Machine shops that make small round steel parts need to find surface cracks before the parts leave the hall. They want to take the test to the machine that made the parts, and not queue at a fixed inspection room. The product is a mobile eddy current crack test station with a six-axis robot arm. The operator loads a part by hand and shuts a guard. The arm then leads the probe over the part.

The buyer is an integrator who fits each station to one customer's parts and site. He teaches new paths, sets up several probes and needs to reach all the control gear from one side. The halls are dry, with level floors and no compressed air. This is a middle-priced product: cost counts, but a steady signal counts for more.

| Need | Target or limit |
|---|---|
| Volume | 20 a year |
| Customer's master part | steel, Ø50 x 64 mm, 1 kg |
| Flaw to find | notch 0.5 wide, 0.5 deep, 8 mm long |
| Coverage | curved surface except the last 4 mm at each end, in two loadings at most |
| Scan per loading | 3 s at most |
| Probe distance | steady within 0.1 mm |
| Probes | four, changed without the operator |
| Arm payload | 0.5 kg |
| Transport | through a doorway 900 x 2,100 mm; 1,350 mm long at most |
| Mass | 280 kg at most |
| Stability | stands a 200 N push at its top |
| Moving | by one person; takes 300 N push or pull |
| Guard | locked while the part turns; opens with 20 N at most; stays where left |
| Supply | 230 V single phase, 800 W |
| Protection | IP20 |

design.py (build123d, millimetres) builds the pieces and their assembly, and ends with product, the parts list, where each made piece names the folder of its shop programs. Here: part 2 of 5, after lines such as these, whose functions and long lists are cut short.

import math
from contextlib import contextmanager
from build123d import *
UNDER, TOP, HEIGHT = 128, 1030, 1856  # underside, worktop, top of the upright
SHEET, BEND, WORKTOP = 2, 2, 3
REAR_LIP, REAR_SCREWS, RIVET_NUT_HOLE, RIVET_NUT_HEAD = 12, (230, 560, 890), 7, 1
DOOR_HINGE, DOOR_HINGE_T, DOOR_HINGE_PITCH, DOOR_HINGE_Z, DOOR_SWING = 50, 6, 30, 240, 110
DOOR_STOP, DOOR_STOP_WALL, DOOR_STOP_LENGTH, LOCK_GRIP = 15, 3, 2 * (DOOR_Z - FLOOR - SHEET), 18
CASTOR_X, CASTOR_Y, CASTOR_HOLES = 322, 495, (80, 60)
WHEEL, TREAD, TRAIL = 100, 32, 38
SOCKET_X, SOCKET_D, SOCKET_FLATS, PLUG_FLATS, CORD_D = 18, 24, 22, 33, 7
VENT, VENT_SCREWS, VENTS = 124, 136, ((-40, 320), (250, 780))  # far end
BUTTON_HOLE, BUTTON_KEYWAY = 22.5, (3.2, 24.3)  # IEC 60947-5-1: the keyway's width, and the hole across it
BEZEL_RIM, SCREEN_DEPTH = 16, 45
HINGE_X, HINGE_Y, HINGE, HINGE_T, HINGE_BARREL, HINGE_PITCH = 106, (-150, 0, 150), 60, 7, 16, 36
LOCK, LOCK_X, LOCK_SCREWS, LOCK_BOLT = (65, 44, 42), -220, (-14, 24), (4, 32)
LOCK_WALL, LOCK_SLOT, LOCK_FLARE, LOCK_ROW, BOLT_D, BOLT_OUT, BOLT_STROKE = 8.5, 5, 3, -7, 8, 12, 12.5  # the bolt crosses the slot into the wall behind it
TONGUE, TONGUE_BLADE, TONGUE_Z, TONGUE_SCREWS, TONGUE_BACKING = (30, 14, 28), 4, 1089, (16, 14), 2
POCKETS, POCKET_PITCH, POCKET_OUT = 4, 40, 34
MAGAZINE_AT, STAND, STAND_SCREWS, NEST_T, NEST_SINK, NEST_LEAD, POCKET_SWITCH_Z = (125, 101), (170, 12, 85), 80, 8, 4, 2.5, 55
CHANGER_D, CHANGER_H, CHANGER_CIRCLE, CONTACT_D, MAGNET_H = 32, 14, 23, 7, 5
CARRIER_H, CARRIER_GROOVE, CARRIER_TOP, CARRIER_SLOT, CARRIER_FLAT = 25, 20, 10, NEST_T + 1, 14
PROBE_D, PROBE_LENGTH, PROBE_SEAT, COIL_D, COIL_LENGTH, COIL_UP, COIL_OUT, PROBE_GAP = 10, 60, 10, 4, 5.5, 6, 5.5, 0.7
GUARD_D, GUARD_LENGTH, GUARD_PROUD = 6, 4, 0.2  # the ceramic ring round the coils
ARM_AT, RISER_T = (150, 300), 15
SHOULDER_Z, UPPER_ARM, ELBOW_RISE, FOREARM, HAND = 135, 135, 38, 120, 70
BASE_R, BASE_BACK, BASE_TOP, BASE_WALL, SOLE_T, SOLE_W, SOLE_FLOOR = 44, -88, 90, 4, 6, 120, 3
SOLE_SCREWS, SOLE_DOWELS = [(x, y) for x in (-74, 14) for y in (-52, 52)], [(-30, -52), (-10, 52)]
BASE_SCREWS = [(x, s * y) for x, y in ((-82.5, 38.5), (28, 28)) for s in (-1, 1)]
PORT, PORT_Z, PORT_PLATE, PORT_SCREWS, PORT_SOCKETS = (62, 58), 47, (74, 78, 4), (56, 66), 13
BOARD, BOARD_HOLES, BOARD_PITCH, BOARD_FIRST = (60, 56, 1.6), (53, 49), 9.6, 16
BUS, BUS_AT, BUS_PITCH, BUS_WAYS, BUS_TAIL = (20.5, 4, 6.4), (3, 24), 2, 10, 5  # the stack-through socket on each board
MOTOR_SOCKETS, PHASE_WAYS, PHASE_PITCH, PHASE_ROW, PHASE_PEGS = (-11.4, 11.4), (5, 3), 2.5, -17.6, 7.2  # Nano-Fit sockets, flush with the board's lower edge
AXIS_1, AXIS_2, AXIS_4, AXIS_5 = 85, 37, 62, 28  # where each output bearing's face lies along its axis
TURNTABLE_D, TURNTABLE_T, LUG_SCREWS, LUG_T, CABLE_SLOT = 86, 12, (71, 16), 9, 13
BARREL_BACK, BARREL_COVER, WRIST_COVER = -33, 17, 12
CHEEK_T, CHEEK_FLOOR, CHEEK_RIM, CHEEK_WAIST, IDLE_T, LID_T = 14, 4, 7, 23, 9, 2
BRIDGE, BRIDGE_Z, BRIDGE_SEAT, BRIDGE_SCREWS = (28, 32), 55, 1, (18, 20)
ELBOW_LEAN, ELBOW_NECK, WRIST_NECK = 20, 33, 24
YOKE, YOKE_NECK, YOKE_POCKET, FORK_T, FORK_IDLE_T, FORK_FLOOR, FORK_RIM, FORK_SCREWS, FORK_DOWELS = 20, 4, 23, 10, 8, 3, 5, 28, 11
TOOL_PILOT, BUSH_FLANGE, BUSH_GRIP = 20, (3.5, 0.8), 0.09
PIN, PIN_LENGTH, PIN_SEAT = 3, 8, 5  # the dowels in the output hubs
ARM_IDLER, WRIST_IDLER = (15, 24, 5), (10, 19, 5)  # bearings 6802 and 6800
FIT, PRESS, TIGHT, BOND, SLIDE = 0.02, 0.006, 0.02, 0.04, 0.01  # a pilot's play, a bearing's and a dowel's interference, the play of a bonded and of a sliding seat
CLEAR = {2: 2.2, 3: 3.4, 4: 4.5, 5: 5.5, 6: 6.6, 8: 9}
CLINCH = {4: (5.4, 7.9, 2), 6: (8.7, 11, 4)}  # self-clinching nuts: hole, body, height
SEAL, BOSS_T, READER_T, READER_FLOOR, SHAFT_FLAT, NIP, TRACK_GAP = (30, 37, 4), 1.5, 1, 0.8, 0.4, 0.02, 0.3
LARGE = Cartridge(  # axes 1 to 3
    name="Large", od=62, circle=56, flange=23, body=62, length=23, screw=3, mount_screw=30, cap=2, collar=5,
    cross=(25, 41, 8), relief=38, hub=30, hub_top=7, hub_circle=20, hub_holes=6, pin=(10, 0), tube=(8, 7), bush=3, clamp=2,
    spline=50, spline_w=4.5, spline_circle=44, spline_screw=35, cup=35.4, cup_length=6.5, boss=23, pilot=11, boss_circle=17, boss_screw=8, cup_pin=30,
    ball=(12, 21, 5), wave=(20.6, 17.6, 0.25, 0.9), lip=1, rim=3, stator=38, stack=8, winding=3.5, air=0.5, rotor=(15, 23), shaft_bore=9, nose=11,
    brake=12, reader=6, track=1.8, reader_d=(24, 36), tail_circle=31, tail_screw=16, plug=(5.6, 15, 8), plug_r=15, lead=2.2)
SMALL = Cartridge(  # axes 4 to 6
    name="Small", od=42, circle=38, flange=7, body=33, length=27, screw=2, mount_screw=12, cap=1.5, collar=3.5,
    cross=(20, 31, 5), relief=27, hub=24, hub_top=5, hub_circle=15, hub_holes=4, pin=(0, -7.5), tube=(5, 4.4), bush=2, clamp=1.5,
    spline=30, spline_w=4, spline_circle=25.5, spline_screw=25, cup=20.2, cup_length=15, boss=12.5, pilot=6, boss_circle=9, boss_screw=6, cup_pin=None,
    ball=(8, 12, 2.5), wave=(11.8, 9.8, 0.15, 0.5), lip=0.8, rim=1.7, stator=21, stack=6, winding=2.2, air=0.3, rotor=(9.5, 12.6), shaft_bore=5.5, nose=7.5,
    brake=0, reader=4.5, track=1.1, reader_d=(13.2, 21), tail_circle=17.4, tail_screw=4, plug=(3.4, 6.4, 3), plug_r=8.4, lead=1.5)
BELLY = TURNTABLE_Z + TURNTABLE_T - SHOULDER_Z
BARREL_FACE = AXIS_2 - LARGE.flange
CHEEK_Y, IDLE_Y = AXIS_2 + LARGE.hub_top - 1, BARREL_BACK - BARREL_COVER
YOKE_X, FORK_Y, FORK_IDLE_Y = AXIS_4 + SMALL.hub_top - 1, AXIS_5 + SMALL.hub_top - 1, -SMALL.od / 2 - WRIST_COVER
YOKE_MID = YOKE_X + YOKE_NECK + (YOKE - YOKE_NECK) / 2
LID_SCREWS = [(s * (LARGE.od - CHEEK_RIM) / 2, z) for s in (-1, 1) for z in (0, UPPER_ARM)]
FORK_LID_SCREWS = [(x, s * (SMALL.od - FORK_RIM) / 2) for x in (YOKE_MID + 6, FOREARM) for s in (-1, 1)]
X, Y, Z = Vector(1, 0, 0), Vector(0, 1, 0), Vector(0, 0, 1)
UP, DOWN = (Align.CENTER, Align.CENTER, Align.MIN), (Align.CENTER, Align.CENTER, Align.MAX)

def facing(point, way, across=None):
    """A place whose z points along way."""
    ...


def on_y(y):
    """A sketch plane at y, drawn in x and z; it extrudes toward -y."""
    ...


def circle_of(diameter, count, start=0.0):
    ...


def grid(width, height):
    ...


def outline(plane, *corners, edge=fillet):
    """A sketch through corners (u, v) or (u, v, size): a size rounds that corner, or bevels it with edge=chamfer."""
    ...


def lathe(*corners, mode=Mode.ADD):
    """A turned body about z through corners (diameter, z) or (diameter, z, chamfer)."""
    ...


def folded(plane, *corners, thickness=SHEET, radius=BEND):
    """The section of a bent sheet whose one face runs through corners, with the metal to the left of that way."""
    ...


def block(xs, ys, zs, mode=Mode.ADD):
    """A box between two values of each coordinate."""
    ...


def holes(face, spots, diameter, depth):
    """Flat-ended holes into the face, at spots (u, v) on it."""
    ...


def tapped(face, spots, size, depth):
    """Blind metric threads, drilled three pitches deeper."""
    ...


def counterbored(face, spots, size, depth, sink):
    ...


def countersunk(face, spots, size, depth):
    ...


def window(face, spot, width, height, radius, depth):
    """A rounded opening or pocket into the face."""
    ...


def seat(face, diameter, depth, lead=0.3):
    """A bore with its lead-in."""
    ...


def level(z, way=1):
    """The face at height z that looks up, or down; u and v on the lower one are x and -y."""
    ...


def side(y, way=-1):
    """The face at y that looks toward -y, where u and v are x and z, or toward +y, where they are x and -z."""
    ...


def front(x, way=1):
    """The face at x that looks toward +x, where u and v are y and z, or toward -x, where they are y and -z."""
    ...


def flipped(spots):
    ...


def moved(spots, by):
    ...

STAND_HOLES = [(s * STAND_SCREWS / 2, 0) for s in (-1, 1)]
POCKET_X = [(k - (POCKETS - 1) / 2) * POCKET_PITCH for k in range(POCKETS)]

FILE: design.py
# ---------------------------------------------------------------- magazine and probes
MAGNET_SPOTS, PIN_SPOTS = circle_of(CHANGER_CIRCLE, 2, 0), [(0, CHANGER_CIRCLE / 2), (0, 1 - CHANGER_CIRCLE / 2)]


def make_magazine_stand():
    with BuildPart() as stand:
        Box(*STAND, align=UP)
        tapped(level(0, -1), STAND_HOLES, 5, 12)
        tapped(level(STAND[2]), STAND_HOLES, 5, 12)
        holes(side(-STAND[1] / 2), [(x, POCKET_SWITCH_Z) for x in POCKET_X], 8, STAND[1])
    return stand.part


def nest_recess():
    """Takes a carrier's head one way round only."""
    with BuildSketch(Plane.XY.offset(NEST_T - NEST_LEAD)) as recess:
        Circle(CHANGER_D / 2 + 0.15)
        with Locations((-CARRIER_FLAT - 0.15, 0)):
            Rectangle(CHANGER_D, CHANGER_D, align=(Align.MAX, Align.CENTER), mode=Mode.SUBTRACT)
        fillet(recess.vertices().filter_by(lambda corner: abs(corner.Y) > 1), 3.5)
    return recess.sketch


def make_magazine_nest():  # a comb: the arm slides a carrier in by its groove, lowers it into a recess whose cone finds and clocks it, and lifts off against the magnets
    mouth, half, pockets = 22, CARRIER_GROOVE / 2 + 0.3, [(x, POCKET_OUT) for x in POCKET_X]
    with BuildPart() as nest:
        with BuildSketch():
            with Locations((0, (POCKET_OUT + mouth - 10) / 2)):
                RectangleRounded(STAND[0], POCKET_OUT + mouth + 10, 4)
            with Locations(*pockets):
                Circle(half, mode=Mode.SUBTRACT)
                Polygon((-half, 0), (half, 0), (half, mouth - 5), (half + 2, mouth), (-half - 2, mouth), (-half, mouth - 5), align=None, mode=Mode.SUBTRACT)
        extrude(amount=NEST_T)
        for spot in pockets:
            extrude(Pos(*spot) * nest_recess(), NEST_LEAD - NEST_SINK, mode=Mode.SUBTRACT)
            extrude(Pos(*spot) * nest_recess(), NEST_LEAD, taper=-45, mode=Mode.SUBTRACT)
        holes(level(NEST_T), STAND_HOLES, CLEAR[5], NEST_T)
    return nest.part


def make_changer():  # z = 0 bears on the tool flange
    tip = CHANGER_H - 1
    with BuildPart() as changer:
        lathe((0, 0), (TOOL_PILOT, 0), (TOOL_PILOT, -1, 0.3), (CHANGER_D, -1, 0.5), (CHANGER_D, tip, 0.5), (0, tip))
        counterbored(level(tip), circle_of(SMALL.hub_circle, 4, 45), 3, tip, tip - 3)
        holes(level(tip), MAGNET_SPOTS, 6.05, MAGNET_H)
        holes(level(tip), PIN_SPOTS, 3 - TIGHT, 6)
        holes(level(tip), [(0, 0)], CONTACT_D, 10)
        holes(level(0, -1), [(-SMALL.hub_circle / 2, 0)], PIN + 0.05, PIN_LENGTH - PIN_SEAT + 1)
        holes(facing((0, 0, 5.5), X) * Pos(0, 0, CHANGER_D / 2), [(0, 0)], 2.7, CHANGER_D / 2)  # the lead's way out
    return changer.part


def make_probe_carrier():  # z = 0 bears on the changer
    groove = CARRIER_TOP + CARRIER_SLOT
    with BuildPart() as carrier:
        lathe((CONTACT_D, 0), (CHANGER_D, 0, 0.5), (CHANGER_D, CARRIER_TOP), (CARRIER_GROOVE, CARRIER_TOP), (CARRIER_GROOVE, groove), (CHANGER_D, groove), (CHANGER_D, CARRIER_H, 1),
              (PROBE_D, CARRIER_H, 0.3), (PROBE_D, CARRIER_H - PROBE_SEAT), (CONTACT_D, CARRIER_H - PROBE_SEAT))
        block((-CHANGER_D, CHANGER_D), (CARRIER_FLAT, CHANGER_D), (0, CARRIER_TOP), Mode.SUBTRACT)  # the one flat keys it in the nest
        holes(level(0, -1), MAGNET_SPOTS, 6.05, 3)
        for spot in PIN_SPOTS:
            seat(Pos(*spot) * level(0, -1), 3.05, 6, 0.4)
    return carrier.part


def make_probe_sleeve():  # shields the coils, which look sideways from its tip
    with BuildPart() as sleeve:
        lathe((CONTACT_D, 0), (PROBE_D - BOND, 0, 0.3), (PROBE_D - BOND, PROBE_LENGTH, 1), (0, PROBE_LENGTH), (0, PROBE_LENGTH - 2.5), (CONTACT_D, PROBE_LENGTH - 2.5))
        holes(front(PROBE_D / 2), [(0, PROBE_LENGTH - COIL_UP)], GUARD_D, PROBE_D / 2)
    return sleeve.part


# ---------------------------------------------------------------- joint cartridges
def hub_spots(c):
    return circle_of(c.hub_circle, c.hub_holes, 180 / c.hub_holes)


def mount_spots(c, start=0):
    return circle_of(c.circle, 6, start)


def gear_housing(c):
    """Seats the output bearing from the front and the circular spline from behind; the seat's depth is cut to suit the bearing, for the cap to nip it by 0.05."""
    ring = -c.cross[2] + 0.05
    waist = [(c.body - FIT, -c.flange), (c.body - FIT, -c.length, 0.3)] if c.body < c.od else []
    with BuildPart() as housing:
        lathe((c.cross[1], ring), (c.cross[1], 0, 0.3), (c.od, 0, 0.3), (c.od, -c.flange, 0.3), *waist, (c.spline, -c.length, 0.3), (c.spline, c.z_seat),
              (c.cup + 1.4, c.z_seat), (c.cup + 1.4, c.z_cup - 1), (c.relief, c.z_cup - 1), (c.relief, ring))
        holes(level(0), mount_spots(c), CLEAR[c.screw], c.flange)
        tapped(level(c.z_seat, -1), circle_of(c.spline_circle, 6), c.screw, 5.5 if c.brake else 5)
    return housing.part


def bearing_cap(c):
    """Clamps the output bearing's outer ring; the large one carries the lip seal."""
    inside = [(SEAL[1], c.collar, 0.3), (SEAL[1], c.collar - SEAL[2]), (SEAL[1] - 2, c.collar - SEAL[2]), (SEAL[1] - 2, 0)] if c.brake else [(c.hub + 0.6, c.collar), (c.hub + 0.6, 1), (c.relief, 1), (c.relief, 0)]
    collar = c.circle - 1.9 * c.screw - 0.7
    with BuildPart() as cap:
        lathe((c.od, 0, 0.3), (c.od, c.cap, 0.3), (collar, c.cap), (collar, c.collar, 0.5), *inside)
        holes(level(c.cap), mount_spots(c), CLEAR[c.screw], c.cap)
    return cap.part


def cup_pins(c):
    """Only the large drives need a dowel beside the flexspline's screws."""
    return circle_of(c.boss_circle, 1, c.cup_pin) if c.cup_pin else []


def output_hub(c, pilot=None):
    """Runs in the output bearing, whose seat is cut to suit for the clamp ring to nip it. The flexspline is centred on its spigot, the next link on its rim."""
    end, bore = NIP - c.cross[2], c.tube[0] + 0.05
    nose = [(c.hub - FIT, c.hub_top - 1.2), (pilot - FIT, c.hub_top - 1.2), (pilot - FIT, c.hub_top, 0.3)] if pilot else [(c.hub - FIT, c.hub_top, 0.3)]
    with BuildPart() as hub:
        lathe((bore, c.z_spigot), (c.pilot - FIT, c.z_spigot, 0.3), (c.pilot - FIT, end), (c.cross[0], end, 0.3), (c.cross[0], 0), (c.hub - FIT, 0), *nose, (bore, c.hub_top, 0.3))
        tapped(level(c.hub_top), hub_spots(c), 3, 6 if c.brake else 7)
        holes(level(c.hub_top), [c.pin], PIN - TIGHT, PIN_SEAT)
        tapped(level(end, -1), circle_of(c.boss_circle, 6), c.screw, 2 * c.screw)
        for spot in flipped(cup_pins(c)):
            holes(level(end, -1), [spot], PIN - TIGHT, PIN_LENGTH - BOSS_T - c.clamp - NIP)
    return hub.part


def clamp_ring(c):
    with BuildPart() as ring:
        lathe((c.pilot + 0.1, 0), (c.hub, 0), (c.hub, c.clamp, 0.3), (c.pilot + 0.1, c.clamp))
        holes(level(c.clamp), circle_of(c.boss_circle, 6) + cup_pins(c), CLEAR[c.screw], c.clamp)
    return ring.part


def guide_tube(c):
    """Turns with the output: it keeps the cables off the fast rotor shaft, and carries the joint's own encoder ring."""
    with BuildPart() as tube:
        with BuildSketch(Plane.XY.offset(c.hub_top)):
            Circle(c.tube[0] / 2)
            Circle(c.tube[1] / 2, mode=Mode.SUBTRACT)
        extrude(amount=c.z_tube - c.hub_top)
    return tube.part


def cable_bush(c):
    """One at each end of the guide tube holds the cables off its edge: in front it is caught between hub and link, behind it is pressed into the encoder's reader."""
    (outside, bore), top, (wide, high) = c.tube, c.bush, BUSH_FLANGE
    with BuildPart() as bush:
        lathe((bore - 0.2, 0), (outside + wide - 0.2, 0), (outside + wide - 0.2, high - 0.1), (outside + 0.9, high - 0.1), (outside + 0.9, top), (bore - 0.2, top, 0.5))
    return bush.part


def motor_housing(c):
    """The stator and the rotor's front bearing are bonded in."""
    bore, shoulder, ball = c.stator + 0.05, c.stator - 1.2, c.ball[1] + FIT
    with BuildPart() as housing:
        lathe((c.ball[1] - 1.2, c.z_motor), (c.spline - FIT, c.z_motor, 0.3), (c.spline - FIT, c.z_end, 0.3), (bore, c.z_end, 0.3), (bore, c.z_stack), (shoulder, c.z_stack),
              (shoulder, c.z_room), (ball, c.z_room, 0.3), (ball, c.z_front), (c.ball[1] - 1.2, c.z_front))
        holes(level(c.z_motor), circle_of(c.spline_circle, 6), CLEAR[c.screw], c.z_motor - c.z_end)
    return housing.part


def end_shield(c):
    """The rotor's rear bearing slides in it, on a wave washer."""
    boss, ball = c.spline_circle - 1.9 * c.screw - 0.5, c.ball[1] + SLIDE
    with BuildPart() as shield:
        lathe((ball, c.z_back, 0.3), (c.stator + 0.05 - FIT, c.z_back, 0.3), (c.stator + 0.05 - FIT, c.z_end), (c.spline - 0.4, c.z_end), (c.spline - 0.4, c.z_rim), (boss, c.z_rim),
              (boss, c.z_shield, 0.3), (c.wave[1], c.z_shield), (c.wave[1], c.z_floor), (ball, c.z_floor))
        holes(level(c.z_end), circle_of(c.spline_circle, 6), CLEAR[c.screw], c.rim)
        holes(level(c.z_back), circle_of(c.tail_circle, 3), 2, c.z_back - c.z_shield)
        holes(level(c.z_back), [(-c.tail_circle / 2, 0)], 1.8, c.z_back - c.z_shield)  # for the motor's lead; without the silicone that beds it here
    return shield.part


def rotor_shaft(c):
    """Both bearings are pressed on before it goes in. Wave generator and brake hub sit on its flats; they, the encoder ring and the rotor are bonded on."""
    end, ball, waist, step = c.nose - BOND, c.ball[0] + PRESS, c.rotor[0] - BOND, c.z_shield - TRACK_GAP
    with BuildPart() as shaft:
        lathe((c.shaft_bore, c.z_seat), (end, c.z_seat, 0.3), (end, c.z_motor + 0.4), (ball, c.z_motor + 0.4), (ball, c.z_room), (waist, c.z_room), (waist, c.z_room - 0.5),
              (waist + 1.5, c.z_room - 0.5), (waist + 1.5, c.z_stack), (waist, c.z_stack), (waist, c.z_back, 0.2), (ball, c.z_back), (ball, step), (end, step),
              (end, c.z_tip, 0.2), (c.shaft_bore, c.z_tip))
        for span in [(c.z_seat, c.z_motor + 0.4)] + [(step, c.z_tip)] * bool(c.brake):
            block((end / 2 - SHAFT_FLAT, end), (-end, end), span, Mode.SUBTRACT)
    return shaft.part


def make_large_gear_housing():
    return gear_housing(LARGE)


def make_small_gear_housing():
    return gear_housing(SMALL)


def make_large_bearing_cap():
    return bearing_cap(LARGE)


def make_small_bearing_cap():
    return bearing_cap(SMALL)


def make_large_output_hub():
    return output_hub(LARGE)


def make_small_output_hub():
    return output_hub(SMALL)


def make_tool_flange():  # the arm's own pattern: a pilot of 20 and four M3 on a circle of 15
    return output_hub(SMALL, TOOL_PILOT)


def make_large_clamp_ring():
    return clamp_ring(LARGE)


def make_small_clamp_ring():
    return clamp_ring(SMALL)


def make_large_guide_tube():
    return guide_tube(LARGE)


def make_small_guide_tube():
    return guide_tube(SMALL)


def make_large_cable_bush():
    return cable_bush(LARGE)


def make_small_cable_bush():
    return cable_bush(SMALL)


def make_large_motor_housing():
    return motor_housing(LARGE)


def make_small_motor_housing():
    return motor_housing(SMALL)


def make_large_end_shield():
    return end_shield(LARGE)


def make_small_end_shield():
    return end_shield(SMALL)


def make_large_rotor_shaft():
    return rotor_shaft(LARGE)


def make_small_rotor_shaft():
    return rotor_shaft(SMALL)


# ---------------------------------------------------------------- links of the arm
def sole(thickness):
    w = SOLE_W / 2
    extrude(outline(Plane.XY, (BASE_BACK, -w, 12), (BASE_R, -w, 32), (BASE_R, w, 32), (BASE_BACK, w, 12)), thickness)
    holes(level(thickness), SOLE_SCREWS, CLEAR[6], thickness)
    holes(level(thickness), SOLE_DOWELS, 5.05, thickness)


def hub_face(face, c, floor, pin):
    """Where a link sits on an output hub: a pilot, the cables' way, the screw holes and the dowel's."""
    seat(face, c.hub, 1)
    holes(face, [(0, 0)], c.tube[0] + 1, floor)
    holes(face, [(0, 0)], c.tube[0] + BUSH_FLANGE[0], 1 + BUSH_FLANGE[1])
    holes(face, hub_spots(c), CLEAR[3], floor)
    holes(face, [pin], PIN + 0.05, floor)


def make_arm_riser():
    with BuildPart() as riser:
        sole(RISER_T)
    return riser.part


def make_arm_sole():
    with BuildPart() as plate:
        sole(SOLE_T)
        countersunk(level(0, -1), BASE_SCREWS, 4, SOLE_T)
        window(level(SOLE_T), (-32, 0), 88, 50, 8, SOLE_T - SOLE_FLOOR)  # the cables lie here
    return plate.part


def make_arm_base():
    deck, inside = AXIS_1 - LARGE.flange, BASE_BACK + BASE_WALL
    with BuildPart() as base:
        with BuildSketch(Plane.XY.offset(SOLE_T)):
            Circle(BASE_R)
            add(outline(Plane.XY, (0, -BASE_R), (0, BASE_R), (BASE_BACK, BASE_R, 6), (BASE_BACK, -BASE_R, 6)))
        extrude(amount=BASE_TOP - SOLE_T)
        chamfer(base.faces().sort_by(Axis.Z)[-1].edges(), 2)
        holes(level(BASE_TOP), [(0, 0)], LARGE.od + 1, BASE_TOP - deck)
        seat(level(deck), LARGE.spline, 7)
        holes(level(deck), mount_spots(LARGE), 3, 7)
        extrude(outline(Plane.XY.offset(SOLE_T), (inside, -38, 10), (35, -38, 36), (35, 38, 36), (inside, 38, 10)), deck - 7 - SOLE_T, mode=Mode.SUBTRACT)
        window(level(SOLE_T, -1), ((inside - 34) / 2, 0), -34 - inside, 76, 10, BASE_TOP - SOLE_T - 6)  # room for the boards
        tapped(level(SOLE_T, -1), BASE_SCREWS, 4, 8)
        port = facing((BASE_BACK, 0, PORT_Z), -X)
        window(port, (0, 0), *PORT, 3.5, BASE_WALL + 6)
        holes(port, grid(*PORT_SCREWS), 3, BASE_WALL + 1)
    return base.part


def make_port_plate():  # carries the sockets and the stack of boards
    with BuildPart() as plate:
        with BuildSketch():
            RectangleRounded(*PORT_PLATE[:2], 4)
        extrude(amount=PORT_PLATE[2])
        face = level(PORT_PLATE[2])
        holes(face, grid(*PORT_SCREWS), CLEAR[3], PORT_PLATE[2])
        holes(face, grid(*BOARD_HOLES), 3, PORT_PLATE[2])
        holes(face, [(s * PORT_SOCKETS, 0) for s in (-1, 1)], 16.4, PORT_PLATE[2])
    return plate.part


BUS_PINS = [(BUS_AT[0] + (k - (BUS_WAYS - 1) / 2) * BUS_PITCH, BUS_AT[1] + s * BUS_PITCH / 2) for k in range(BUS_WAYS) for s in (1, -1)]


def bare_board():
    with BuildSketch() as sketch:
        RectangleRounded(*BOARD[:2], 3)
    extrude(sketch.sketch, BOARD[2])
    holes(level(BOARD[2]), grid(*BOARD_HOLES), 3.2, BOARD[2])


def make_drive_board():
    with BuildPart() as board:
        bare_board()
        holes(level(BOARD[2]), BUS_PINS, 0.8, BOARD[2])
        for x, ways in zip(MOTOR_SOCKETS, PHASE_WAYS):
            pins = [(x + (1 - k) * PHASE_PITCH, PHASE_ROW) for k in range(ways)]
            holes(level(BOARD[2]), pins, 1.2, BOARD[2])
            holes(level(BOARD[2]), moved(pins[::ways - 1], (0, -PHASE_PEGS)), 1.7, BOARD[2])
    return board.part


SHOULDER_DOWELS = [(s * LUG_SCREWS[0] / 2, 0) for s in (-1, 1)]


def make_turntable():
    with BuildPart() as table:
        lathe((LARGE.tube[0] + 1, 1), (LARGE.hub, 1), (LARGE.hub, 0, 0.3), (TURNTABLE_D, 0, 0.5), (TURNTABLE_D, TURNTABLE_T, 1.5), (26.5, TURNTABLE_T), (26.5, 4), (LARGE.tube[0] + 1, 4))
        holes(level(0, -1), [(0, 0)], LARGE.tube[0] + BUSH_FLANGE[0], 1 + BUSH_FLANGE[1])
        face = level(TURNTABLE_T)
        holes(face, hub_spots(LARGE), CLEAR[3], TURNTABLE_T)
        holes(face, [LARGE.pin], PIN + 0.05, TURNTABLE_T)
        holes(face, grid(*LUG_SCREWS), 4, TURNTABLE_T)
        holes(face, SHOULDER_DOWELS, 3 - TIGHT, 6)
        window(face, (0, -14), CABLE_SLOT, 28, 4, 8)
    return table.part


def barrel(c, start=0):
    """The bore and the threads for a large cartridge and for its cover."""
    seat(side(BARREL_FACE, 1), c.spline, BARREL_FACE - BARREL_BACK)
    seat(side(BARREL_BACK), c.spline, 1)
    tapped(side(BARREL_FACE, 1), mount_spots(c, start), 3, 6)
    tapped(side(BARREL_BACK), circle_of(c.circle, 4, 45), 3, 6.5)


def make_shoulder():  # about axis 2
    r, lug = LARGE.od / 2, LUG_SCREWS[0] / 2 + 4.5
    with BuildPart() as shoulder:
        with BuildSketch(on_y(BARREL_FACE)):
            Circle(r)
            with Locations((0, BELLY / 2)):
                Rectangle(2 * r, -BELLY)
        extrude(amount=BARREL_FACE - BARREL_BACK)
        extrude(outline(Plane.XY.offset(BELLY), (lug, -BARREL_FACE, 4), (lug, BARREL_FACE, 4), (-lug, BARREL_FACE, 4), (-lug, -BARREL_FACE, 4)), LUG_T)
        barrel(LARGE)
        holes(level(BELLY, -1), grid(*LUG_SCREWS), CLEAR[4], LUG_T)
        holes(level(BELLY, -1), SHOULDER_DOWELS, 3.05, LUG_T)
        window(level(BELLY, -1), (0, 21), CABLE_SLOT, 18, 4, 10)
    return shoulder.part


def barrel_cover(c, bore, height, idler, rim):
    """Shuts the room where the cables turn, and carries the trunnion, off which the fork's second cheek slides with its bearing."""
    crown, inside = c.circle - 1.9 * c.screw - 0.5, bore - 3
    with BuildPart() as cover:
        lathe((0, height - 2.5), (inside, height - 2.5), (inside, -1), (bore - FIT, -1, 0.3), (bore - FIT, 0), (c.od, 0, 0.3), (c.od, rim, 0.3), (crown, rim), (crown, height - 1, 1),
              (idler[0] + 2.5, height - 1), (idler[0] + 2.5, height), (idler[0] - SLIDE, height), (idler[0] - SLIDE, height + idler[2], 0.3), (0, height + idler[2]))
        holes(level(rim), circle_of(c.circle, 4, 45), CLEAR[c.screw], rim)
    return cover.part


def make_barrel_cover():
    return barrel_cover(LARGE, LARGE.spline, BARREL_COVER, ARM_IDLER, 3)


def make_wrist_cover():
    return barrel_cover(SMALL, SMALL.body, WRIST_COVER, WRIST_IDLER, 2)


def cheek_outline(y, inset=0):
    """The upper arm seen from the side: round at both axes, with a waist between."""
    r, half = LARGE.od / 2 - inset, UPPER_ARM / 2
    dip = LARGE.od / 2 - CHEEK_WAIST
    sweep = (half**2 + dip**2) / (2 * dip) - LARGE.od / 2 + inset
    lean = math.asin(half / (sweep + r))
    u, v = r * math.cos(lean), r * math.sin(lean)
    with BuildSketch(on_y(y)) as sketch:
        with BuildLine():
            ThreePointArc((-u, v), (0, -r), (u, v))
            ThreePointArc((u, v), (CHEEK_WAIST - inset, half), (u, UPPER_ARM - v))
            ThreePointArc((u, UPPER_ARM - v), (0, UPPER_ARM + r), (-u, UPPER_ARM - v))
            ThreePointArc((-u, UPPER_ARM - v), (inset - CHEEK_WAIST, half), (-u, v))
        make_face()
    return sketch.sketch


BRIDGE_HOLES = moved(grid(*BRIDGE_SCREWS)[::3], (0, BRIDGE_Z))


def make_upper_arm():  # the driven cheek, hollow for the cables; its inner face is y = 0
    with BuildPart() as cheek:
        extrude(cheek_outline(CHEEK_T), CHEEK_T)
        extrude(cheek_outline(CHEEK_T, CHEEK_RIM), CHEEK_T - CHEEK_FLOOR, mode=Mode.SUBTRACT)
        for z in (0, UPPER_ARM):
            hub_face(facing((0, 0, z), -Y), LARGE, CHEEK_FLOOR, LARGE.pin)
        window(side(0), (0, BRIDGE_Z), *BRIDGE, 6, BRIDGE_SEAT)
        holes(side(0), BRIDGE_HOLES, CLEAR[4], CHEEK_FLOOR)
        tapped(side(CHEEK_T, 1), flipped(LID_SCREWS), 3, 7)
    return cheek.part


def make_upper_arm_cover():
    with BuildPart() as lid:
        extrude(cheek_outline(LID_T), LID_T)
        holes(side(0) * Pos(0, 0, 1), LID_SCREWS, CLEAR[3], LID_T + 1)
    return lid.part


def make_upper_arm_cheek():  # the idle cheek; its inner face is y = 0
    with BuildPart() as cheek:
        extrude(cheek_outline(0), IDLE_T)
        chamfer(cheek.faces().sort_by(Axis.Y)[0].edges(), 2)
        for z in (0, UPPER_ARM):
            seat(facing((0, 0, z), Y), ARM_IDLER[1] + BOND, ARM_IDLER[2] + 0.5)
        window(side(0, 1), (0, -BRIDGE_Z), *BRIDGE, 6, BRIDGE_SEAT)
        window(side(0, 1), (0, -98), 36, 38, 8, IDLE_T - 3)
        counterbored(side(-IDLE_T), BRIDGE_HOLES, 4, IDLE_T, IDLE_T - CHEEK_FLOOR)
    return cheek.part


def make_upper_arm_bridge():
    ends = (IDLE_Y - BRIDGE_SEAT, CHEEK_Y + BRIDGE_SEAT)
    with BuildPart() as bridge:
        with BuildSketch(on_y(ends[1])):
            RectangleRounded(BRIDGE[0] - 0.06, BRIDGE[1] - 0.06, 6.5)
        extrude(amount=ends[1] - ends[0])
        spots = moved(BRIDGE_HOLES, (0, -BRIDGE_Z))
        holes(side(ends[0]), [(0, 0)], 18, ends[1] - ends[0])
        tapped(side(ends[0]), spots, 4, 9)
        tapped(side(ends[1], 1), flipped(spots), 4, 9)
    return bridge.part


def nose_bore(face):
    """The stepped bore and the threads for a small cartridge."""
    seat(face, SMALL.body, SMALL.length - SMALL.flange + 0.5)
    holes(face, [(0, 0)], SMALL.spline + 0.6, -SMALL.z_rim + 2.5 - SMALL.flange)
    tapped(face, mount_spots(SMALL), 2, 4.5)


def make_elbow():  # about axis 3; axis 4 crosses above it
    r, nose, top, lean = LARGE.od / 2, SMALL.od / 2, ELBOW_RISE + SMALL.od / 2, math.radians(ELBOW_LEAN)
    face = facing((AXIS_4 - SMALL.flange, 0, ELBOW_RISE), X)
    with BuildPart() as elbow:
        with BuildSketch(on_y(nose)):
            Circle(r)
            add(outline(Plane.XY, (r, 0), (ELBOW_NECK, 12, 10), (ELBOW_NECK, top), (top * math.tan(lean) - r / math.cos(lean), top, 22), (-r * math.cos(lean), r * math.sin(lean))))
        extrude(amount=2 * nose)
        with Locations(side(-nose)):
            Cylinder(r, -nose - BARREL_BACK, align=UP)
        with Locations(face):
            Cylinder(nose - 0.2, AXIS_4 - SMALL.flange - ELBOW_NECK, align=DOWN)
        holes(side(nose, 1), [(0, 0)], LARGE.od + 0.8, nose - BARREL_FACE)
        barrel(LARGE)
        nose_bore(face)
        holes(face, [(0, 0)], 22, AXIS_4 - SMALL.flange + 5)
        window(side(BARREL_BACK), (0, 24), 9, 11.4, 4.2, 2 - BARREL_BACK)  # the cables' way to axis 4
    return elbow.part


def fork_outline(y, inset=0, back=0):
    """A cheek of the forearm seen from the side."""
    r, x, corner = SMALL.od / 2 - inset, YOKE_X + YOKE_NECK + back, 4.5 if inset else 2
    with BuildSketch(on_y(y)) as sketch:
        add(outline(Plane.XY, (FOREARM, -r), (FOREARM, r), (x, r, corner), (x, -r, corner)))
        with Locations((FOREARM, 0)):
            Circle(r)
    return sketch.sketch


def make_forearm():  # yoke and driven cheek of the wrist's fork; axis 4 is the x axis
    r, outside = SMALL.od / 2, FORK_Y + FORK_T
    with BuildPart() as forearm:
        extrude(fork_outline(outside), outside - FORK_IDLE_Y)
        block((YOKE_X + YOKE, FOREARM + r), (FORK_IDLE_Y, FORK_Y), (-r, r), Mode.SUBTRACT)
        with Locations(front(YOKE_X)):
            Cylinder(r - 5, YOKE_NECK, align=UP)
        hub_face(front(YOKE_X, -1), SMALL, YOKE_NECK, (0, SMALL.hub_circle / 2))
        seat(front(YOKE_X + YOKE), YOKE_POCKET, YOKE - YOKE_NECK)
        extrude(fork_outline(outside, FORK_RIM, 3), FORK_T - FORK_FLOOR, mode=Mode.SUBTRACT)
        hub_face(facing((FOREARM, FORK_Y, 0), -Y), SMALL, FORK_FLOOR, (SMALL.hub_circle / 2, 0))
        holes(side(outside, 1), [(YOKE_MID - 0.5, 0)], 6.5, outside - 6)  # the cables' way from the yoke; without their braided sleeve
        tapped(side(outside, 1), FORK_LID_SCREWS, 2, 4.6)
        tapped(side(FORK_IDLE_Y), [(YOKE_MID, s * FORK_SCREWS / 2) for s in (-1, 1)], 3, 6)
        holes(side(FORK_IDLE_Y), [(YOKE_MID, s * FORK_DOWELS / 2) for s in (-1, 1)], 4 - TIGHT, 5)
    return forearm.part


def make_forearm_cover():
    with BuildPart() as lid:
        extrude(fork_outline(LID_T), LID_T)
        holes(side(LID_T, 1), FORK_LID_SCREWS, CLEAR[2], LID_T)
    return lid.part


def make_forearm_cheek():  # the idle cheek; its inner face is y = 0
    with BuildPart() as cheek:
        extrude(fork_outline(0), FORK_IDLE_T)
        chamfer(cheek.faces().sort_by(Axis.Y)[0].edges(), 1.5)
        seat(facing((FOREARM, 0, 0), Y), WRIST_IDLER[1] + BOND, WRIST_IDLER[2] + 0.5)
        counterbored(side(-FORK_IDLE_T), [(YOKE_MID, s * FORK_SCREWS / 2) for s in (-1, 1)], 3, FORK_IDLE_T, FORK_IDLE_T - 3)
        holes(side(0, 1), [(YOKE_MID, s * FORK_DOWELS / 2) for s in (-1, 1)], 4.05, 5.5)
    return cheek.part


def make_wrist():  # about axis 5; it carries the drives of axes 5 and 6
    r = SMALL.od / 2
    face = front(HAND - SMALL.hub_top - SMALL.flange)
    with BuildPart() as wrist:
        with BuildSketch(Plane.XZ):
            Circle(r)
            Rectangle(WRIST_NECK, 2 * r, align=(Align.MIN, Align.CENTER))
        extrude(amount=r, both=True)
        with Locations(face):
            Cylinder(r - 0.2, face.position.X - WRIST_NECK, align=DOWN)
        seat(side(r, 1), SMALL.body, 2 * r)
        seat(side(-r), SMALL.body, 1)
        tapped(side(r, 1), mount_spots(SMALL, 30), 2, 4.5)
        tapped(side(-r), circle_of(SMALL.circle, 4, 45), 2, 5)
        nose_bore(face)
        holes(face, [(0, 0)], 22, face.position.X - 10)
        window(side(-r), (16, 0), 7.4, 6, 2.7, r - 7)  # the cable's way to axis 6
    return wrist.part


# ---------------------------------------------------------------- bought: standard parts
HEADS = {"Cap": {2: (3.8, 2), 3: (5.5, 3), 4: (7, 4), 5: (8.5, 5), 6: (10, 6), 8: (13, 8)}, "Button": {3: (5.7, 1.65), 4: (7.6, 2.2), 5: (9.5, 2.75), 6: (10.5, 3.3)}}
STANDARDS = {"Cap": "ISO4762", "Button": "ISO7380", "Countersunk": "ISO10642", "Set": "ISO4026"}


def ring(bore, outside, z0, z1, mode=Mode.ADD):
    lathe((bore, z0), (outside, z0), (outside, z1), (bore, z1), mode=mode)


def hexagon(across, z0, z1, mode=Mode.ADD):
    with BuildSketch(Plane.XY.offset(z0)) as sketch:
        RegularPolygon(across / 2, 6, major_radius=False)
    extrude(sketch.sketch, z1 - z0, mode=mode)


def make_screw(kind, size, length):
    wide, high = HEADS.get(kind, {}).get(size, (0, 0))
    head = {"Cap": [(size, 0), (wide, 0), (wide, high, 0.08 * size)], "Button": [(size, 0), (wide, 0), (wide, 0.2 * high), (0.8 * wide, 0.7 * high), (0.76 * size, high)],
            "Countersunk": [(size, -0.62 * size), (2.24 * size, 0)], "Set": [(size, 0)]}[kind]
    with BuildPart() as screw:
        lathe((0, -length), (size, -length, 0.1 * size), *head, (0, high))
        hexagon({"Cap": 0.8, "Set": 0.5}.get(kind, 0.62) * size, high - 0.4 * size, high, Mode.SUBTRACT)
    return screw.part


def make_nut(size, across, high):
    with BuildPart() as nut:
        hexagon(across, 0, high)
        Hole(size / 2)
    return nut.part


def make_ring(bore, outside, high):
    with BuildPart() as part:
        ring(bore, outside, 0, high)
    return part.part


def make_clinch_nut(size):
    shank, body, high = CLINCH[size]
    with BuildPart() as nut:
        lathe((size, -0.9), (shank, -0.9), (shank, 0), (body, 0), (body, high), (size, high))
    return nut.part


def make_rivet_nut():  # M5, swollen in its hole; without the collar that it folds behind the wall
    with BuildPart() as nut:
        lathe((5.6, RIVET_NUT_HEAD), (10, RIVET_NUT_HEAD), (10, 0), (RIVET_NUT_HOLE, 0), (RIVET_NUT_HOLE, -12, 0.4), (5, -12), (5, -5), (5.6, -5))
    return nut.part


def make_earth_stud():  # ISO 13918 PT, M6 x 12
    with BuildPart() as stud:
        lathe((0, 0), (7.5, 0), (7.5, 1), (5.3, 1), (5.3, 2), (6, 2), (6, 12, 0.6), (0, 12))
    return stud.part


LUG_PALM, LUG_MOUTH = 1.7, Pos(18, 0, 2.75)


def make_earth_lug():  # its wire leaves along x
    with BuildPart() as lug:
        extrude(outline(Plane.XY, (-5, -5, 4.9), (6, -5), (11, -2), (11, 2), (6, 5), (-5, 5, 4.9)), LUG_PALM)
        with Locations(LUG_MOUTH * front(0)):
            Cylinder(2.7, 8, align=DOWN)
        holes(LUG_MOUTH * front(0), [(0, 0)], 3.6, 6.5)
        holes(level(LUG_PALM), [(0, 0)], 6.4, LUG_PALM)
    return lug.part


def make_dowel(diameter, length):
    with BuildPart() as pin:
        lathe((0, 0), (diameter, 0, 0.3), (diameter, length, 0.3), (0, length))
    return pin.part


def raceway(bore, outside, width, play=0):
    """The inner ring's outside with its groove; with play, the row of balls that runs in it."""
    land, groove = bore + 0.32 * (outside - bore) + play, 0.14 * (outside - bore)
    return (land, (width - groove) / 2), (land - groove, width / 2), (land, (width + groove) / 2)


def make_inner_ring(bore, outside, width):
    groove = raceway(bore, outside, width)
    with BuildPart() as inner:
        lathe((bore, 0), (groove[0][0], 0), *groove, (groove[0][0], width), (bore, width))
    return inner.part


def make_outer_ring(bore, outside, width):  # with its balls and shields
    balls, land = raceway(bore, outside, width, 0.1), outside - 0.32 * (outside - bore)
    with BuildPart() as outer:
        lathe((balls[0][0], 0.3), (land, 0.3), (land, 0), (outside, 0), (outside, width), (land, width), (land, width - 0.3), (balls[0][0], width - 0.3), *balls[::-1])
    return outer.part


# ---------------------------------------------------------------- bought: parts of the joint drives
def make_cross_inner(c):
    bore, outside, width = c.cross
    land, roller = (bore + outside) / 2 - 1.4, width / 4
    with BuildPart() as inner:
        lathe((bore, 0), (land, 0), (land, width / 2 - roller), (land - 2 * roller, width / 2), (land, width / 2 + roller), (land, width), (bore, width))
    return inner.part


def make_cross_outer(c):  # with its rollers
    bore, outside, width = c.cross
    pitch, roller = (bore + outside) / 2, width / 4 + 0.6
    with BuildPart() as outer:
        lathe((outside, 0), (pitch + 1.4, 0), (pitch + 1.4, width / 2 - roller), (pitch, width / 2 - roller), (pitch - 2 * roller, width / 2), (pitch, width / 2 + roller),
              (pitch + 1.4, width / 2 + roller), (pitch + 1.4, width), (outside, width))
    return outer.part


def make_circular_spline(c):  # the fine teeth are drawn as smooth faces
    with BuildPart() as spline:
        lathe((c.cup + 0.2, c.z_seat), (c.spline, c.z_seat, 0.3), (c.spline, c.z_motor, 0.3), (c.cup + 0.2, c.z_motor))
        holes(level(c.z_seat), circle_of(c.spline_circle, 6), CLEAR[c.screw], c.spline_w)
    return spline.part


def make_flexspline(c):
    mouth, inside = c.z_motor + 0.4, c.cup - 0.7
    with BuildPart() as cup:
        lathe((c.pilot, c.z_cup), (c.boss, c.z_cup), (c.boss, c.z_cup - 0.3), (c.cup, c.z_cup - 0.3, 0.8), (c.cup, mouth), (inside, mouth), (inside, c.z_cup - 0.65, 0.6),
              (c.boss + 0.6, c.z_cup - 0.65), (c.boss + 0.6, c.z_cup - BOSS_T), (c.pilot, c.z_cup - BOSS_T))
        holes(level(c.z_cup), circle_of(c.boss_circle, 6), CLEAR[c.screw], BOSS_T)
        for spot in cup_pins(c):
            holes(level(c.z_cup), [spot], PIN + 0.05, BOSS_T)
    return cup.part


def make_wave_generator(c):
    with BuildPart() as plug:
        ring(c.nose, c.cup - 0.9, c.z_motor + 0.4, c.z_seat)
        block((c.nose / 2 - SHAFT_FLAT, c.nose / 2 + 0.5), (-2.5, 2.5), (c.z_motor + 0.4, c.z_seat))
        ring(0.78 * c.cup, 0.87 * c.cup, c.z_seat - 1, c.z_seat, Mode.SUBTRACT)  # between the races of its thin bearing
    return plug.part


def coil_sides(c, mode):
    slot = (c.stator - c.rotor[1]) / 2
    with Locations((0, 0, c.z_stack)), PolarLocations((c.stator + c.rotor[1]) / 4, 12):
        Box(0.45 * slot, 0.14 * c.rotor[1], c.stack, align=DOWN, mode=mode)


def make_stator_stack(c):
    with BuildPart() as stack:
        ring(c.rotor[1] + 0.6, c.stator, c.z_stack - c.stack, c.z_stack)
        coil_sides(c, Mode.SUBTRACT)
    return stack.part


def make_stator_windings(c):
    with BuildPart() as windings:
        coil_sides(c, Mode.ADD)
        for z in (c.z_stack, c.z_stack - c.stack - c.winding):
            ring(c.rotor[1] + 1.6, c.stator - 1.8, z, z + c.winding)
    return windings.part


def make_rotor(c):
    with BuildPart() as rotor:
        ring(*c.rotor, c.z_stack - c.stack, c.z_stack)
    return rotor.part


def make_brake_body():
    c = LARGE
    with BuildPart() as brake:
        ring(16, c.reader_d[1], c.z_reader, c.z_shield)
        ring(0, 27.6, c.z_shield - 3.6, c.z_shield - 1.9, Mode.SUBTRACT)
        holes(level(c.z_shield), circle_of(c.tail_circle, 3) + [(-c.tail_circle / 2, 0)], CLEAR[2], c.brake)
    return brake.part

def make_brake_disc():
    c = LARGE
    with BuildPart() as disc:
        ring(c.nose, 15, c.z_shield - 7, c.z_shield - 0.5)
        ring(c.nose, 27, c.z_shield - 3.5, c.z_shield - 2)
        block((c.nose / 2 - SHAFT_FLAT, c.nose / 2 + 0.5), (-2.5, 2.5), (c.z_shield - 7, c.z_shield - 0.5))
    return disc.part


def make_wave_washer(c):  # three waves, drawn 0.1 into the bearing that they press
    outside, bore, strip, high = c.wave
    rise, turns = (high + 0.1 - strip) / 2, [math.radians(a) for a in range(0, 360, 10)]
    rims = [Edge.make_spline([(d / 2 * math.cos(a), d / 2 * math.sin(a), rise + rise * math.cos(3 * a)) for a in turns], periodic=True) for d in (bore, outside)]
    with BuildPart() as washer:
        extrude(Face.make_surface_from_curves(*rims), strip, dir=Z)
    return washer.part


def make_encoder_ring(c, bore, z):
    with BuildPart() as magnet:
        ring(bore, c.reader_d[0] - 2.2, z, z + c.track)
    return magnet.part


def plug_block(c, low, high, inset=0, mode=Mode.ADD):
    """The joint's socket, its hollow or its plug, between two depths below the reader's flange; one cut corner is the key."""
    across, along, flange = c.plug[0] / 2 - inset, c.plug[1] / 2 - inset, c.z_reader - READER_T
    corners = [(-c.plug_r - across, -along, across / 2), (across - c.plug_r, -along), (across - c.plug_r, along), (-c.plug_r - across, along)]
    extrude(outline(Plane.XY.offset(flange - low), *corners, edge=chamfer), low - high, mode=mode)


def make_encoder_reader(c):
    """Reads both rings from its wall. Motor and brake are soldered to its flange, beside the socket."""
    (cup, flange), floor, bush = c.reader_d, c.z_tail + READER_FLOOR, c.tube[0] + 0.9 - BUSH_GRIP
    with BuildPart() as reader:
        lathe((cup - 1.6, c.z_reader), (flange, c.z_reader), (flange, c.z_reader - READER_T), (cup, c.z_reader - READER_T), (cup, c.z_tail), (bush, c.z_tail), (bush, floor), (cup - 1.6, floor))
        holes(level(c.z_reader), circle_of(c.tail_circle, 3), CLEAR[2], READER_T)
        plug_block(c, 0, c.plug[2] / 2)
        plug_block(c, 0, c.plug[2] / 2, 0.5, Mode.SUBTRACT)
    return reader.part


def make_joint_plug(c):
    with BuildPart() as plug:
        plug_block(c, 0, c.plug[2] / 2, 0.5)
        plug_block(c, c.plug[2] / 2, c.plug[2])
    return plug.part


def make_lip_seal():
    shaft, bore, width = SEAL
    with BuildPart() as seal:  # as moulded: its rim and its lip press
        lathe((bore + 0.2, 0), (bore + 0.2, width), (shaft + 1, width), (shaft - 0.4, 1), (shaft + 1.5, 0.6), (shaft + 2.5, width - 1), (bore - 2, width - 1), (bore - 2, 0))
    return seal.part


def bus_socket():
    """Two rows of contacts, on a board's top."""
    top = BOARD[2] + BUS[2]
    with Locations((*BUS_AT, BOARD[2])):
        Box(*BUS, align=UP)
    with Locations(*[(*pin, top) for pin in BUS_PINS]):
        Box(0.5, 0.5, 4, align=DOWN, mode=Mode.SUBTRACT)


def make_stacking_socket():  # its tails go through its board into the socket before it
    with BuildPart() as socket:
        bus_socket()
        with Locations(*[(*pin, -BUS_TAIL) for pin in BUS_PINS]):
            Box(0.5, 0.5, BUS_TAIL + BOARD[2], align=UP)
    return socket.part


def make_arm_controller():
    with BuildPart() as module:
        bare_board()
        bus_socket()
        block((-14, 6), (-10, 10), (BOARD[2], BOARD[2] + 3))
        block((12, 20), (-16, 16), (BOARD[2], BOARD[2] + 5))
        block((-4, 4), (-BOARD[1] / 2, 6 - BOARD[1] / 2), (BOARD[2], BOARD[2] + 4))  # the encoders' socket
    return module.part


def make_arm_socket():  # M12, from the front in a hole of 16.4
    with BuildPart() as socket:
        hexagon(19, 0, 3)
        lathe((0, -12), (16, -12), (16, 0), (14, 0), (14, 9), (12, 9), (12, 1), (0, 1))
    return socket.part


def make_arm_plug():
    with BuildPart() as plug:
        lathe((0, 1), (12, 1), (12, 9.5), (15, 9.5, 0.5), (15, 19, 0.5), (13, 19), (13, 30), (8, 38), (0, 38))
    return plug.part


# ---------------------------------------------------------------- bought: castors, hinges, locks
AXLE = facing((-TRAIL, 0, WHEEL / 2 - UNDER), Y)


def make_castor_plate():
    with BuildPart() as plate:
        with BuildSketch():
            RectangleRounded(100, 85, 7.5)
        extrude(amount=-3)
        holes(level(0), grid(*CASTOR_HOLES), CLEAR[8], 3)
        lathe((0, -3), (46, -3), (59, -7.9), (12, -7.9), (12, -15.7), (18, -15.7), (14, -18.5), (0, -18.5))  # upper race and king pin
    return plate.part


def make_castor_fork(braked=False):
    axle = AXLE.position.Z
    with BuildPart() as fork:
        extrude(folded(Plane.YZ, (24.5, axle - 14), (24.5, -13), (-24.5, -13), (-24.5, axle - 14), thickness=2.5, radius=3), WHEEL, both=True)
        extrude(outline(Plane.XZ, (30, -13), (-33, -13), (-36, -32), (-TRAIL - 13, axle - 13, 10), (13 - TRAIL, axle - 13, 10), (30, -24)), 30, both=True, mode=Mode.INTERSECT)
        lathe((0, -13), (64, -13), (59, -8), (0, -8))  # lower race
        holes(level(0), [(0, 0)], 12.2, 20)
        with Locations(AXLE):
            Cylinder(5, 52)
            for s in (-1, 1):
                with Locations((0, 0, s * 27.5)):
                    Cylinder(8, 6)
        if braked:
            with BuildPart():
                extrude(folded(Plane.XZ, (-20, -13), (-62, -13), (-110, -32), thickness=2.5), 22, both=True)
                extrude(outline(Plane.XY, (0, -10), (0, 10), (-66, 10), (-76, 22), (-120, 22), (-120, -22), (-76, -22), (-66, -10)), -40, mode=Mode.INTERSECT)
    return fork.part


def make_castor_wheel():
    with BuildPart() as wheel:
        half = [(10.2, 21.8), (22, 21.8), (22, 7), (66, 7), (66, 14), (76, 14), (76, TREAD / 2), (WHEEL - 8, TREAD / 2), (WHEEL - 2, TREAD / 2 - 3), (WHEEL, TREAD / 2 - 8)]
        lathe(*half, *flipped(half)[::-1])
    return wheel.part


def hinge_leaf(fixed, size, thick, barrel, pitch, screw):
    """One leaf of a surface hinge, its back on z = 0 and its pin along y; the fixed one lies at +x and holds the pin."""
    hand, r, third = 1 if fixed else -1, barrel / 2, size / 6
    for low, high in ((-size / 2, -third - 0.2), (third + 0.2, size / 2)) if fixed else ((-third, third),):
        block((0, hand * (r + 1)), (low, high), (0, thick))
        with Locations(facing((0, low, r), Y)):
            Cylinder(r, high - low, align=UP)
    extrude(outline(Plane.XY, (hand * (r + 0.3), -size / 2), (hand * size / 2, -size / 2, 3), (hand * size / 2, size / 2, 3), (hand * (r + 0.3), size / 2)), thick)
    with Locations(facing((0, 0, r), Y)):
        Cylinder(r / 2 + (0 if fixed else 0.03), size, mode=Mode.ADD if fixed else Mode.SUBTRACT)
    countersunk(level(thick), [(hand * pitch / 2, s * pitch / 2) for s in (-1, 1)], screw, thick)


def make_hood_hinge_leaf(fixed):
    with BuildPart() as leaf:
        hinge_leaf(fixed, HINGE, HINGE_T, HINGE_BARREL, HINGE_PITCH, 6)
    return leaf.part


def make_door_hinge_leaf(fixed):
    t, swing = DOOR_HINGE_T, math.radians(DOOR_SWING)
    with BuildPart() as leaf:
        hinge_leaf(fixed, DOOR_HINGE, t, 2 * t, DOOR_HINGE_PITCH, 4)
        if fixed:  # the lug that stops the door
            extrude(outline(Plane.XZ, *[(-r * math.cos(swing), t + r * math.sin(swing)) for r in (8, 14)], (16, t), (8, t)), 7, both=True)
    return leaf.part


def make_lock_barrel():
    with BuildPart() as barrel:
        ring(13.1, 19, -LOCK_GRIP, 0)
        block((-10, 10), (-8, 8), (-LOCK_GRIP, 0), Mode.INTERSECT)
        lathe((13.1, 0), (23, 0), (23, 2.5, 1.2), (13.1, 2.5))
    return barrel.part


def make_lock_plug():
    with BuildPart() as plug:
        ring(0, 13, -LOCK_GRIP - 0.2, 2.5)
        block((-3.5, 3.5), (-3.5, 3.5), (-LOCK_GRIP - 3, -LOCK_GRIP))
        block((-1, 1), (-3, 3), (-13, 2.5), Mode.SUBTRACT)
    return plug.part


def make_lock_cam():  # without the screw that keeps it on the plug's square
    with BuildPart() as cam:
        extrude(outline(Plane.XY.offset(-LOCK_GRIP - 0.2), (-9, -8, 6), (35, -8, 6), (35, 8, 6), (-9, 8, 6)), -2)
        block((-3.5, 3.5), (-3.5, 3.5), (-LOCK_GRIP - 3, -LOCK_GRIP), Mode.SUBTRACT)
    return cam.part


def make_door_key():  # with the spare hanging from its bow
    with BuildPart() as key:
        extrude(outline(Plane.YZ, (-3, -13), (3, -13), (3, 6), (12, 12, 4), (12, 31, 7), (-12, 31, 7), (-12, 12, 4), (-3, 6)), 1, both=True)
        extrude(outline(Plane.YZ.offset(1), (-6, 14, 5), (-30, 14, 5), (-30, 20), (-56, 20), (-56, 26), (-30, 26), (-30, 31, 3), (-6, 31, 5)), 2)
    return key.part


SLOT_Y = LOCK[1] / 2 - LOCK_WALL - LOCK_SLOT
BOLT_FACE = side(SLOT_Y, 1) * Pos(LOCK_BOLT[0], -LOCK_BOLT[1])


def make_guard_lock():  # a fork: the tongue runs between two walls, and the bolt bears in both
    (w, d, h), flare = LOCK, LOCK_FLARE
    near, far, floor, end = SLOT_Y, SLOT_Y + LOCK_SLOT, 16, 22
    with BuildPart() as lock:
        extrude(outline(Plane.XZ, (-w / 2, 0), (w / 2, 0), (w / 2, h, 3), (-w / 2, h, 3)), d / 2, both=True)
        top = [(near, floor), (far, floor), (far, h - 4), (far + flare, h), (near - flare, h), (near, h - 4)]
        extrude(outline(Plane.YZ.offset(end), *top), -w, mode=Mode.SUBTRACT)
        mouth = [(-w / 2, near - flare), (3 * flare - w / 2, near), (3 * flare - w / 2, far), (-w / 2, far + flare)]
        extrude(outline(Plane.XY.offset(floor), *mouth), h, mode=Mode.SUBTRACT)
        holes(BOLT_FACE * Pos(0, 0, d / 2 - near), [(0, 0)], BOLT_D + 0.1, d / 2 - near + 6)
        holes(BOLT_FACE * Pos(0, 0, -6), [(0, 0)], 12.1, 8 + BOLT_STROKE)  # the solenoid's bore
        counterbored(level(h), [(x, LOCK_ROW) for x in LOCK_SCREWS], 4, h, h - 6)
    return lock.part


def make_guard_lock_bolt():  # its cone draws the tongue into line
    with BuildPart() as bolt:
        lathe((0, BOLT_OUT), (BOLT_D, BOLT_OUT, 2.5), (BOLT_D, -6), (12, -6), (12, -14), (0, -14))
    return bolt.part


def make_guard_tongue():  # its back lies on the hood's cheek, at y = 0
    (w, t, h), drop = TONGUE, TOP + LOCK_BOLT[1] - TONGUE_Z
    with BuildPart() as tongue:
        extrude(outline(Plane.XZ, *[(*corner, 2) for corner in ((-w / 2, -h / 2), (w / 2, -h / 2), (w / 2, h / 2), (-w / 2, h / 2))]), t)
        extrude(outline(on_y(TONGUE_BLADE - t), (-10, 0), (-10, drop - 9, 6), (10, drop - 9, 6), (10, 0)), TONGUE_BLADE)
        holes(side(-t), [(0, drop)], BOLT_D + 1, TONGUE_BLADE)
        holes(side(0, 1), grid(*TONGUE_SCREWS), 4, 9)
    return tongue.part


# ---------------------------------------------------------------- bought: controls and electrics
def panel_barrel():
    """What every 22 mm device has behind the panel: its thread and its contacts."""
    lathe((0, 0), (22, 0), (22, -16), (20, -16), (20, -45, 1), (0, -45))


def panel_lug():
    """Lies in the panel's keyway."""
    width, across = BUTTON_KEYWAY
    block((0.1 - width / 2, width / 2 - 0.1), (10, across - BUTTON_HOLE / 2 - 0.3), (0.3 - SHEET, 0))


def make_push_button():
    with BuildPart() as button:
        panel_barrel()
        lathe((0, 0), (29.5, 0), (29.5, 11, 1.5), (23, 11), (23, 4), (0, 4))
    return button.part


def make_button_cap():
    with BuildPart() as cap:
        lathe((0, 4), (22.5, 4), (22.5, 14, 1.5), (0, 14))
    return cap.part


def make_signal_lamp():
    with BuildPart() as lamp:
        panel_barrel()
        lathe((0, 0), (29, 0), (29, 5), (25, 5), (24, 12, 3), (0, 13))
    return lamp.part


def make_main_switch():
    with BuildPart() as switch:
        panel_barrel()
        panel_lug()
        extrude(outline(Plane.XY, *[(*c, 5) for c in circle_of(68, 4, 45)]), 5)
    return switch.part


def make_main_switch_knob():
    with BuildPart() as knob:
        ring(0, 36, 5, 12)
        extrude(outline(Plane.XY.offset(12), (-5, -17, 3), (5, -17, 3), (4, 17, 3), (-4, 17, 3)), 14)
    return knob.part


def make_screen(size):
    w, h, t = size
    with BuildPart() as screen:
        with BuildSketch():
            RectangleRounded(w, h, 6)
        extrude(amount=t)
        with BuildSketch():
            RectangleRounded(w - 2 * BEZEL_RIM, h - 2 * BEZEL_RIM, 3)
        extrude(amount=-SCREEN_DEPTH)
        block((26.5 - w / 2, w / 2 - 26.5), (26.5 - h / 2, h / 2 - 26.5), (t - 2, t), Mode.SUBTRACT)
        holes(level(0, -1), grid(w - BEZEL_RIM, h - 2 * BEZEL_RIM), 4, 7)
    return screen.part


def make_screen_glass(size):
    w, h, t = size
    with BuildPart() as glass:
        block((28 - w / 2, w / 2 - 28), (28 - h / 2, h / 2 - 28), (t - 2, t - 0.3))
    return glass.part


def make_vent(fan):
    with BuildPart() as vent:
        with BuildSketch():
            RectangleRounded(150, 150, 5)
        extrude(amount=6)
        with BuildSketch():
            RectangleRounded(VENT, VENT, 3)
        extrude(amount=-55 if fan else -14)
        holes(level(2), [(0, 0)], 116, 60)
        with Locations((0, 0, 6)), GridLocations(0, 13, 1, 9):
            Box(116, 7, 4, align=DOWN, mode=Mode.SUBTRACT)
        if fan:
            ring(0, 44, -55, -25)
            with Locations((0, 0, -40)), PolarLocations(39, 7):
                Box(42, 22, 1.5, rotation=(35, 0, 0))
        holes(level(6), grid(VENT_SCREWS, VENT_SCREWS), CLEAR[4], 6)
    return vent.part


def make_dish_socket():
    with BuildPart() as socket:
        lathe((0, -24), (SOCKET_D, -24), (SOCKET_D, 0), (29, 0), (29, 3, 0.5), (19, 3), (19, -12), (0, -12))
        for s in (-1, 1):
            block((-SOCKET_D, SOCKET_D), (s * SOCKET_FLATS / 2, s * SOCKET_D), (-24, 0), Mode.SUBTRACT)
    return socket.part


def make_inlet_plug():
    with BuildPart() as plug:
        lathe((CORD_D, -12), (19, -12), (19, 4), (25, 4, 1), (25, 26, 1), (21, 26), (21, 38), (12, 50), (CORD_D, 50))
    return plug.part


def make_socket_cap():
    with BuildPart() as cap:
        lathe((0, -6), (19, -6), (19, 3), (27, 3), (27, 20, 3), (0, 20))
    return cap.part


def make_mains_plug():  # CEE 7/7; the cord leaves at z = 0
    with BuildPart() as plug:
        lathe((0, 0), (12, 0), (14, 14), (26, 22), (36, 34), (36, 64, 2), (0, 64))
        block((-18, 18), (-PLUG_FLATS / 2, PLUG_FLATS / 2), (0, 64), Mode.INTERSECT)
        with Locations((9.5, 0, 64), (-9.5, 0, 64)):
            Cylinder(2.4, 19, align=UP)
    return plug.part


def make_snap_bushing():
    with BuildPart() as bushing:
        lathe((17, 1.5, 0.6), (24, 1.5, 0.6), (24, 0), (19.8, 0), (19.8, -WORKTOP - 0.3), (21, -WORKTOP - 0.3), (19, -11), (17, -11))
        with Locations((0, 0, -0.5)), PolarLocations(9, 8):
            Box(4, 1.5, 11, align=DOWN, mode=Mode.SUBTRACT)
    return bushing.part


def make_rubber_foot():
    with BuildPart() as foot:
        lathe((0, 0), (14, 0), (12, -3), (0, -3))
    return foot.part
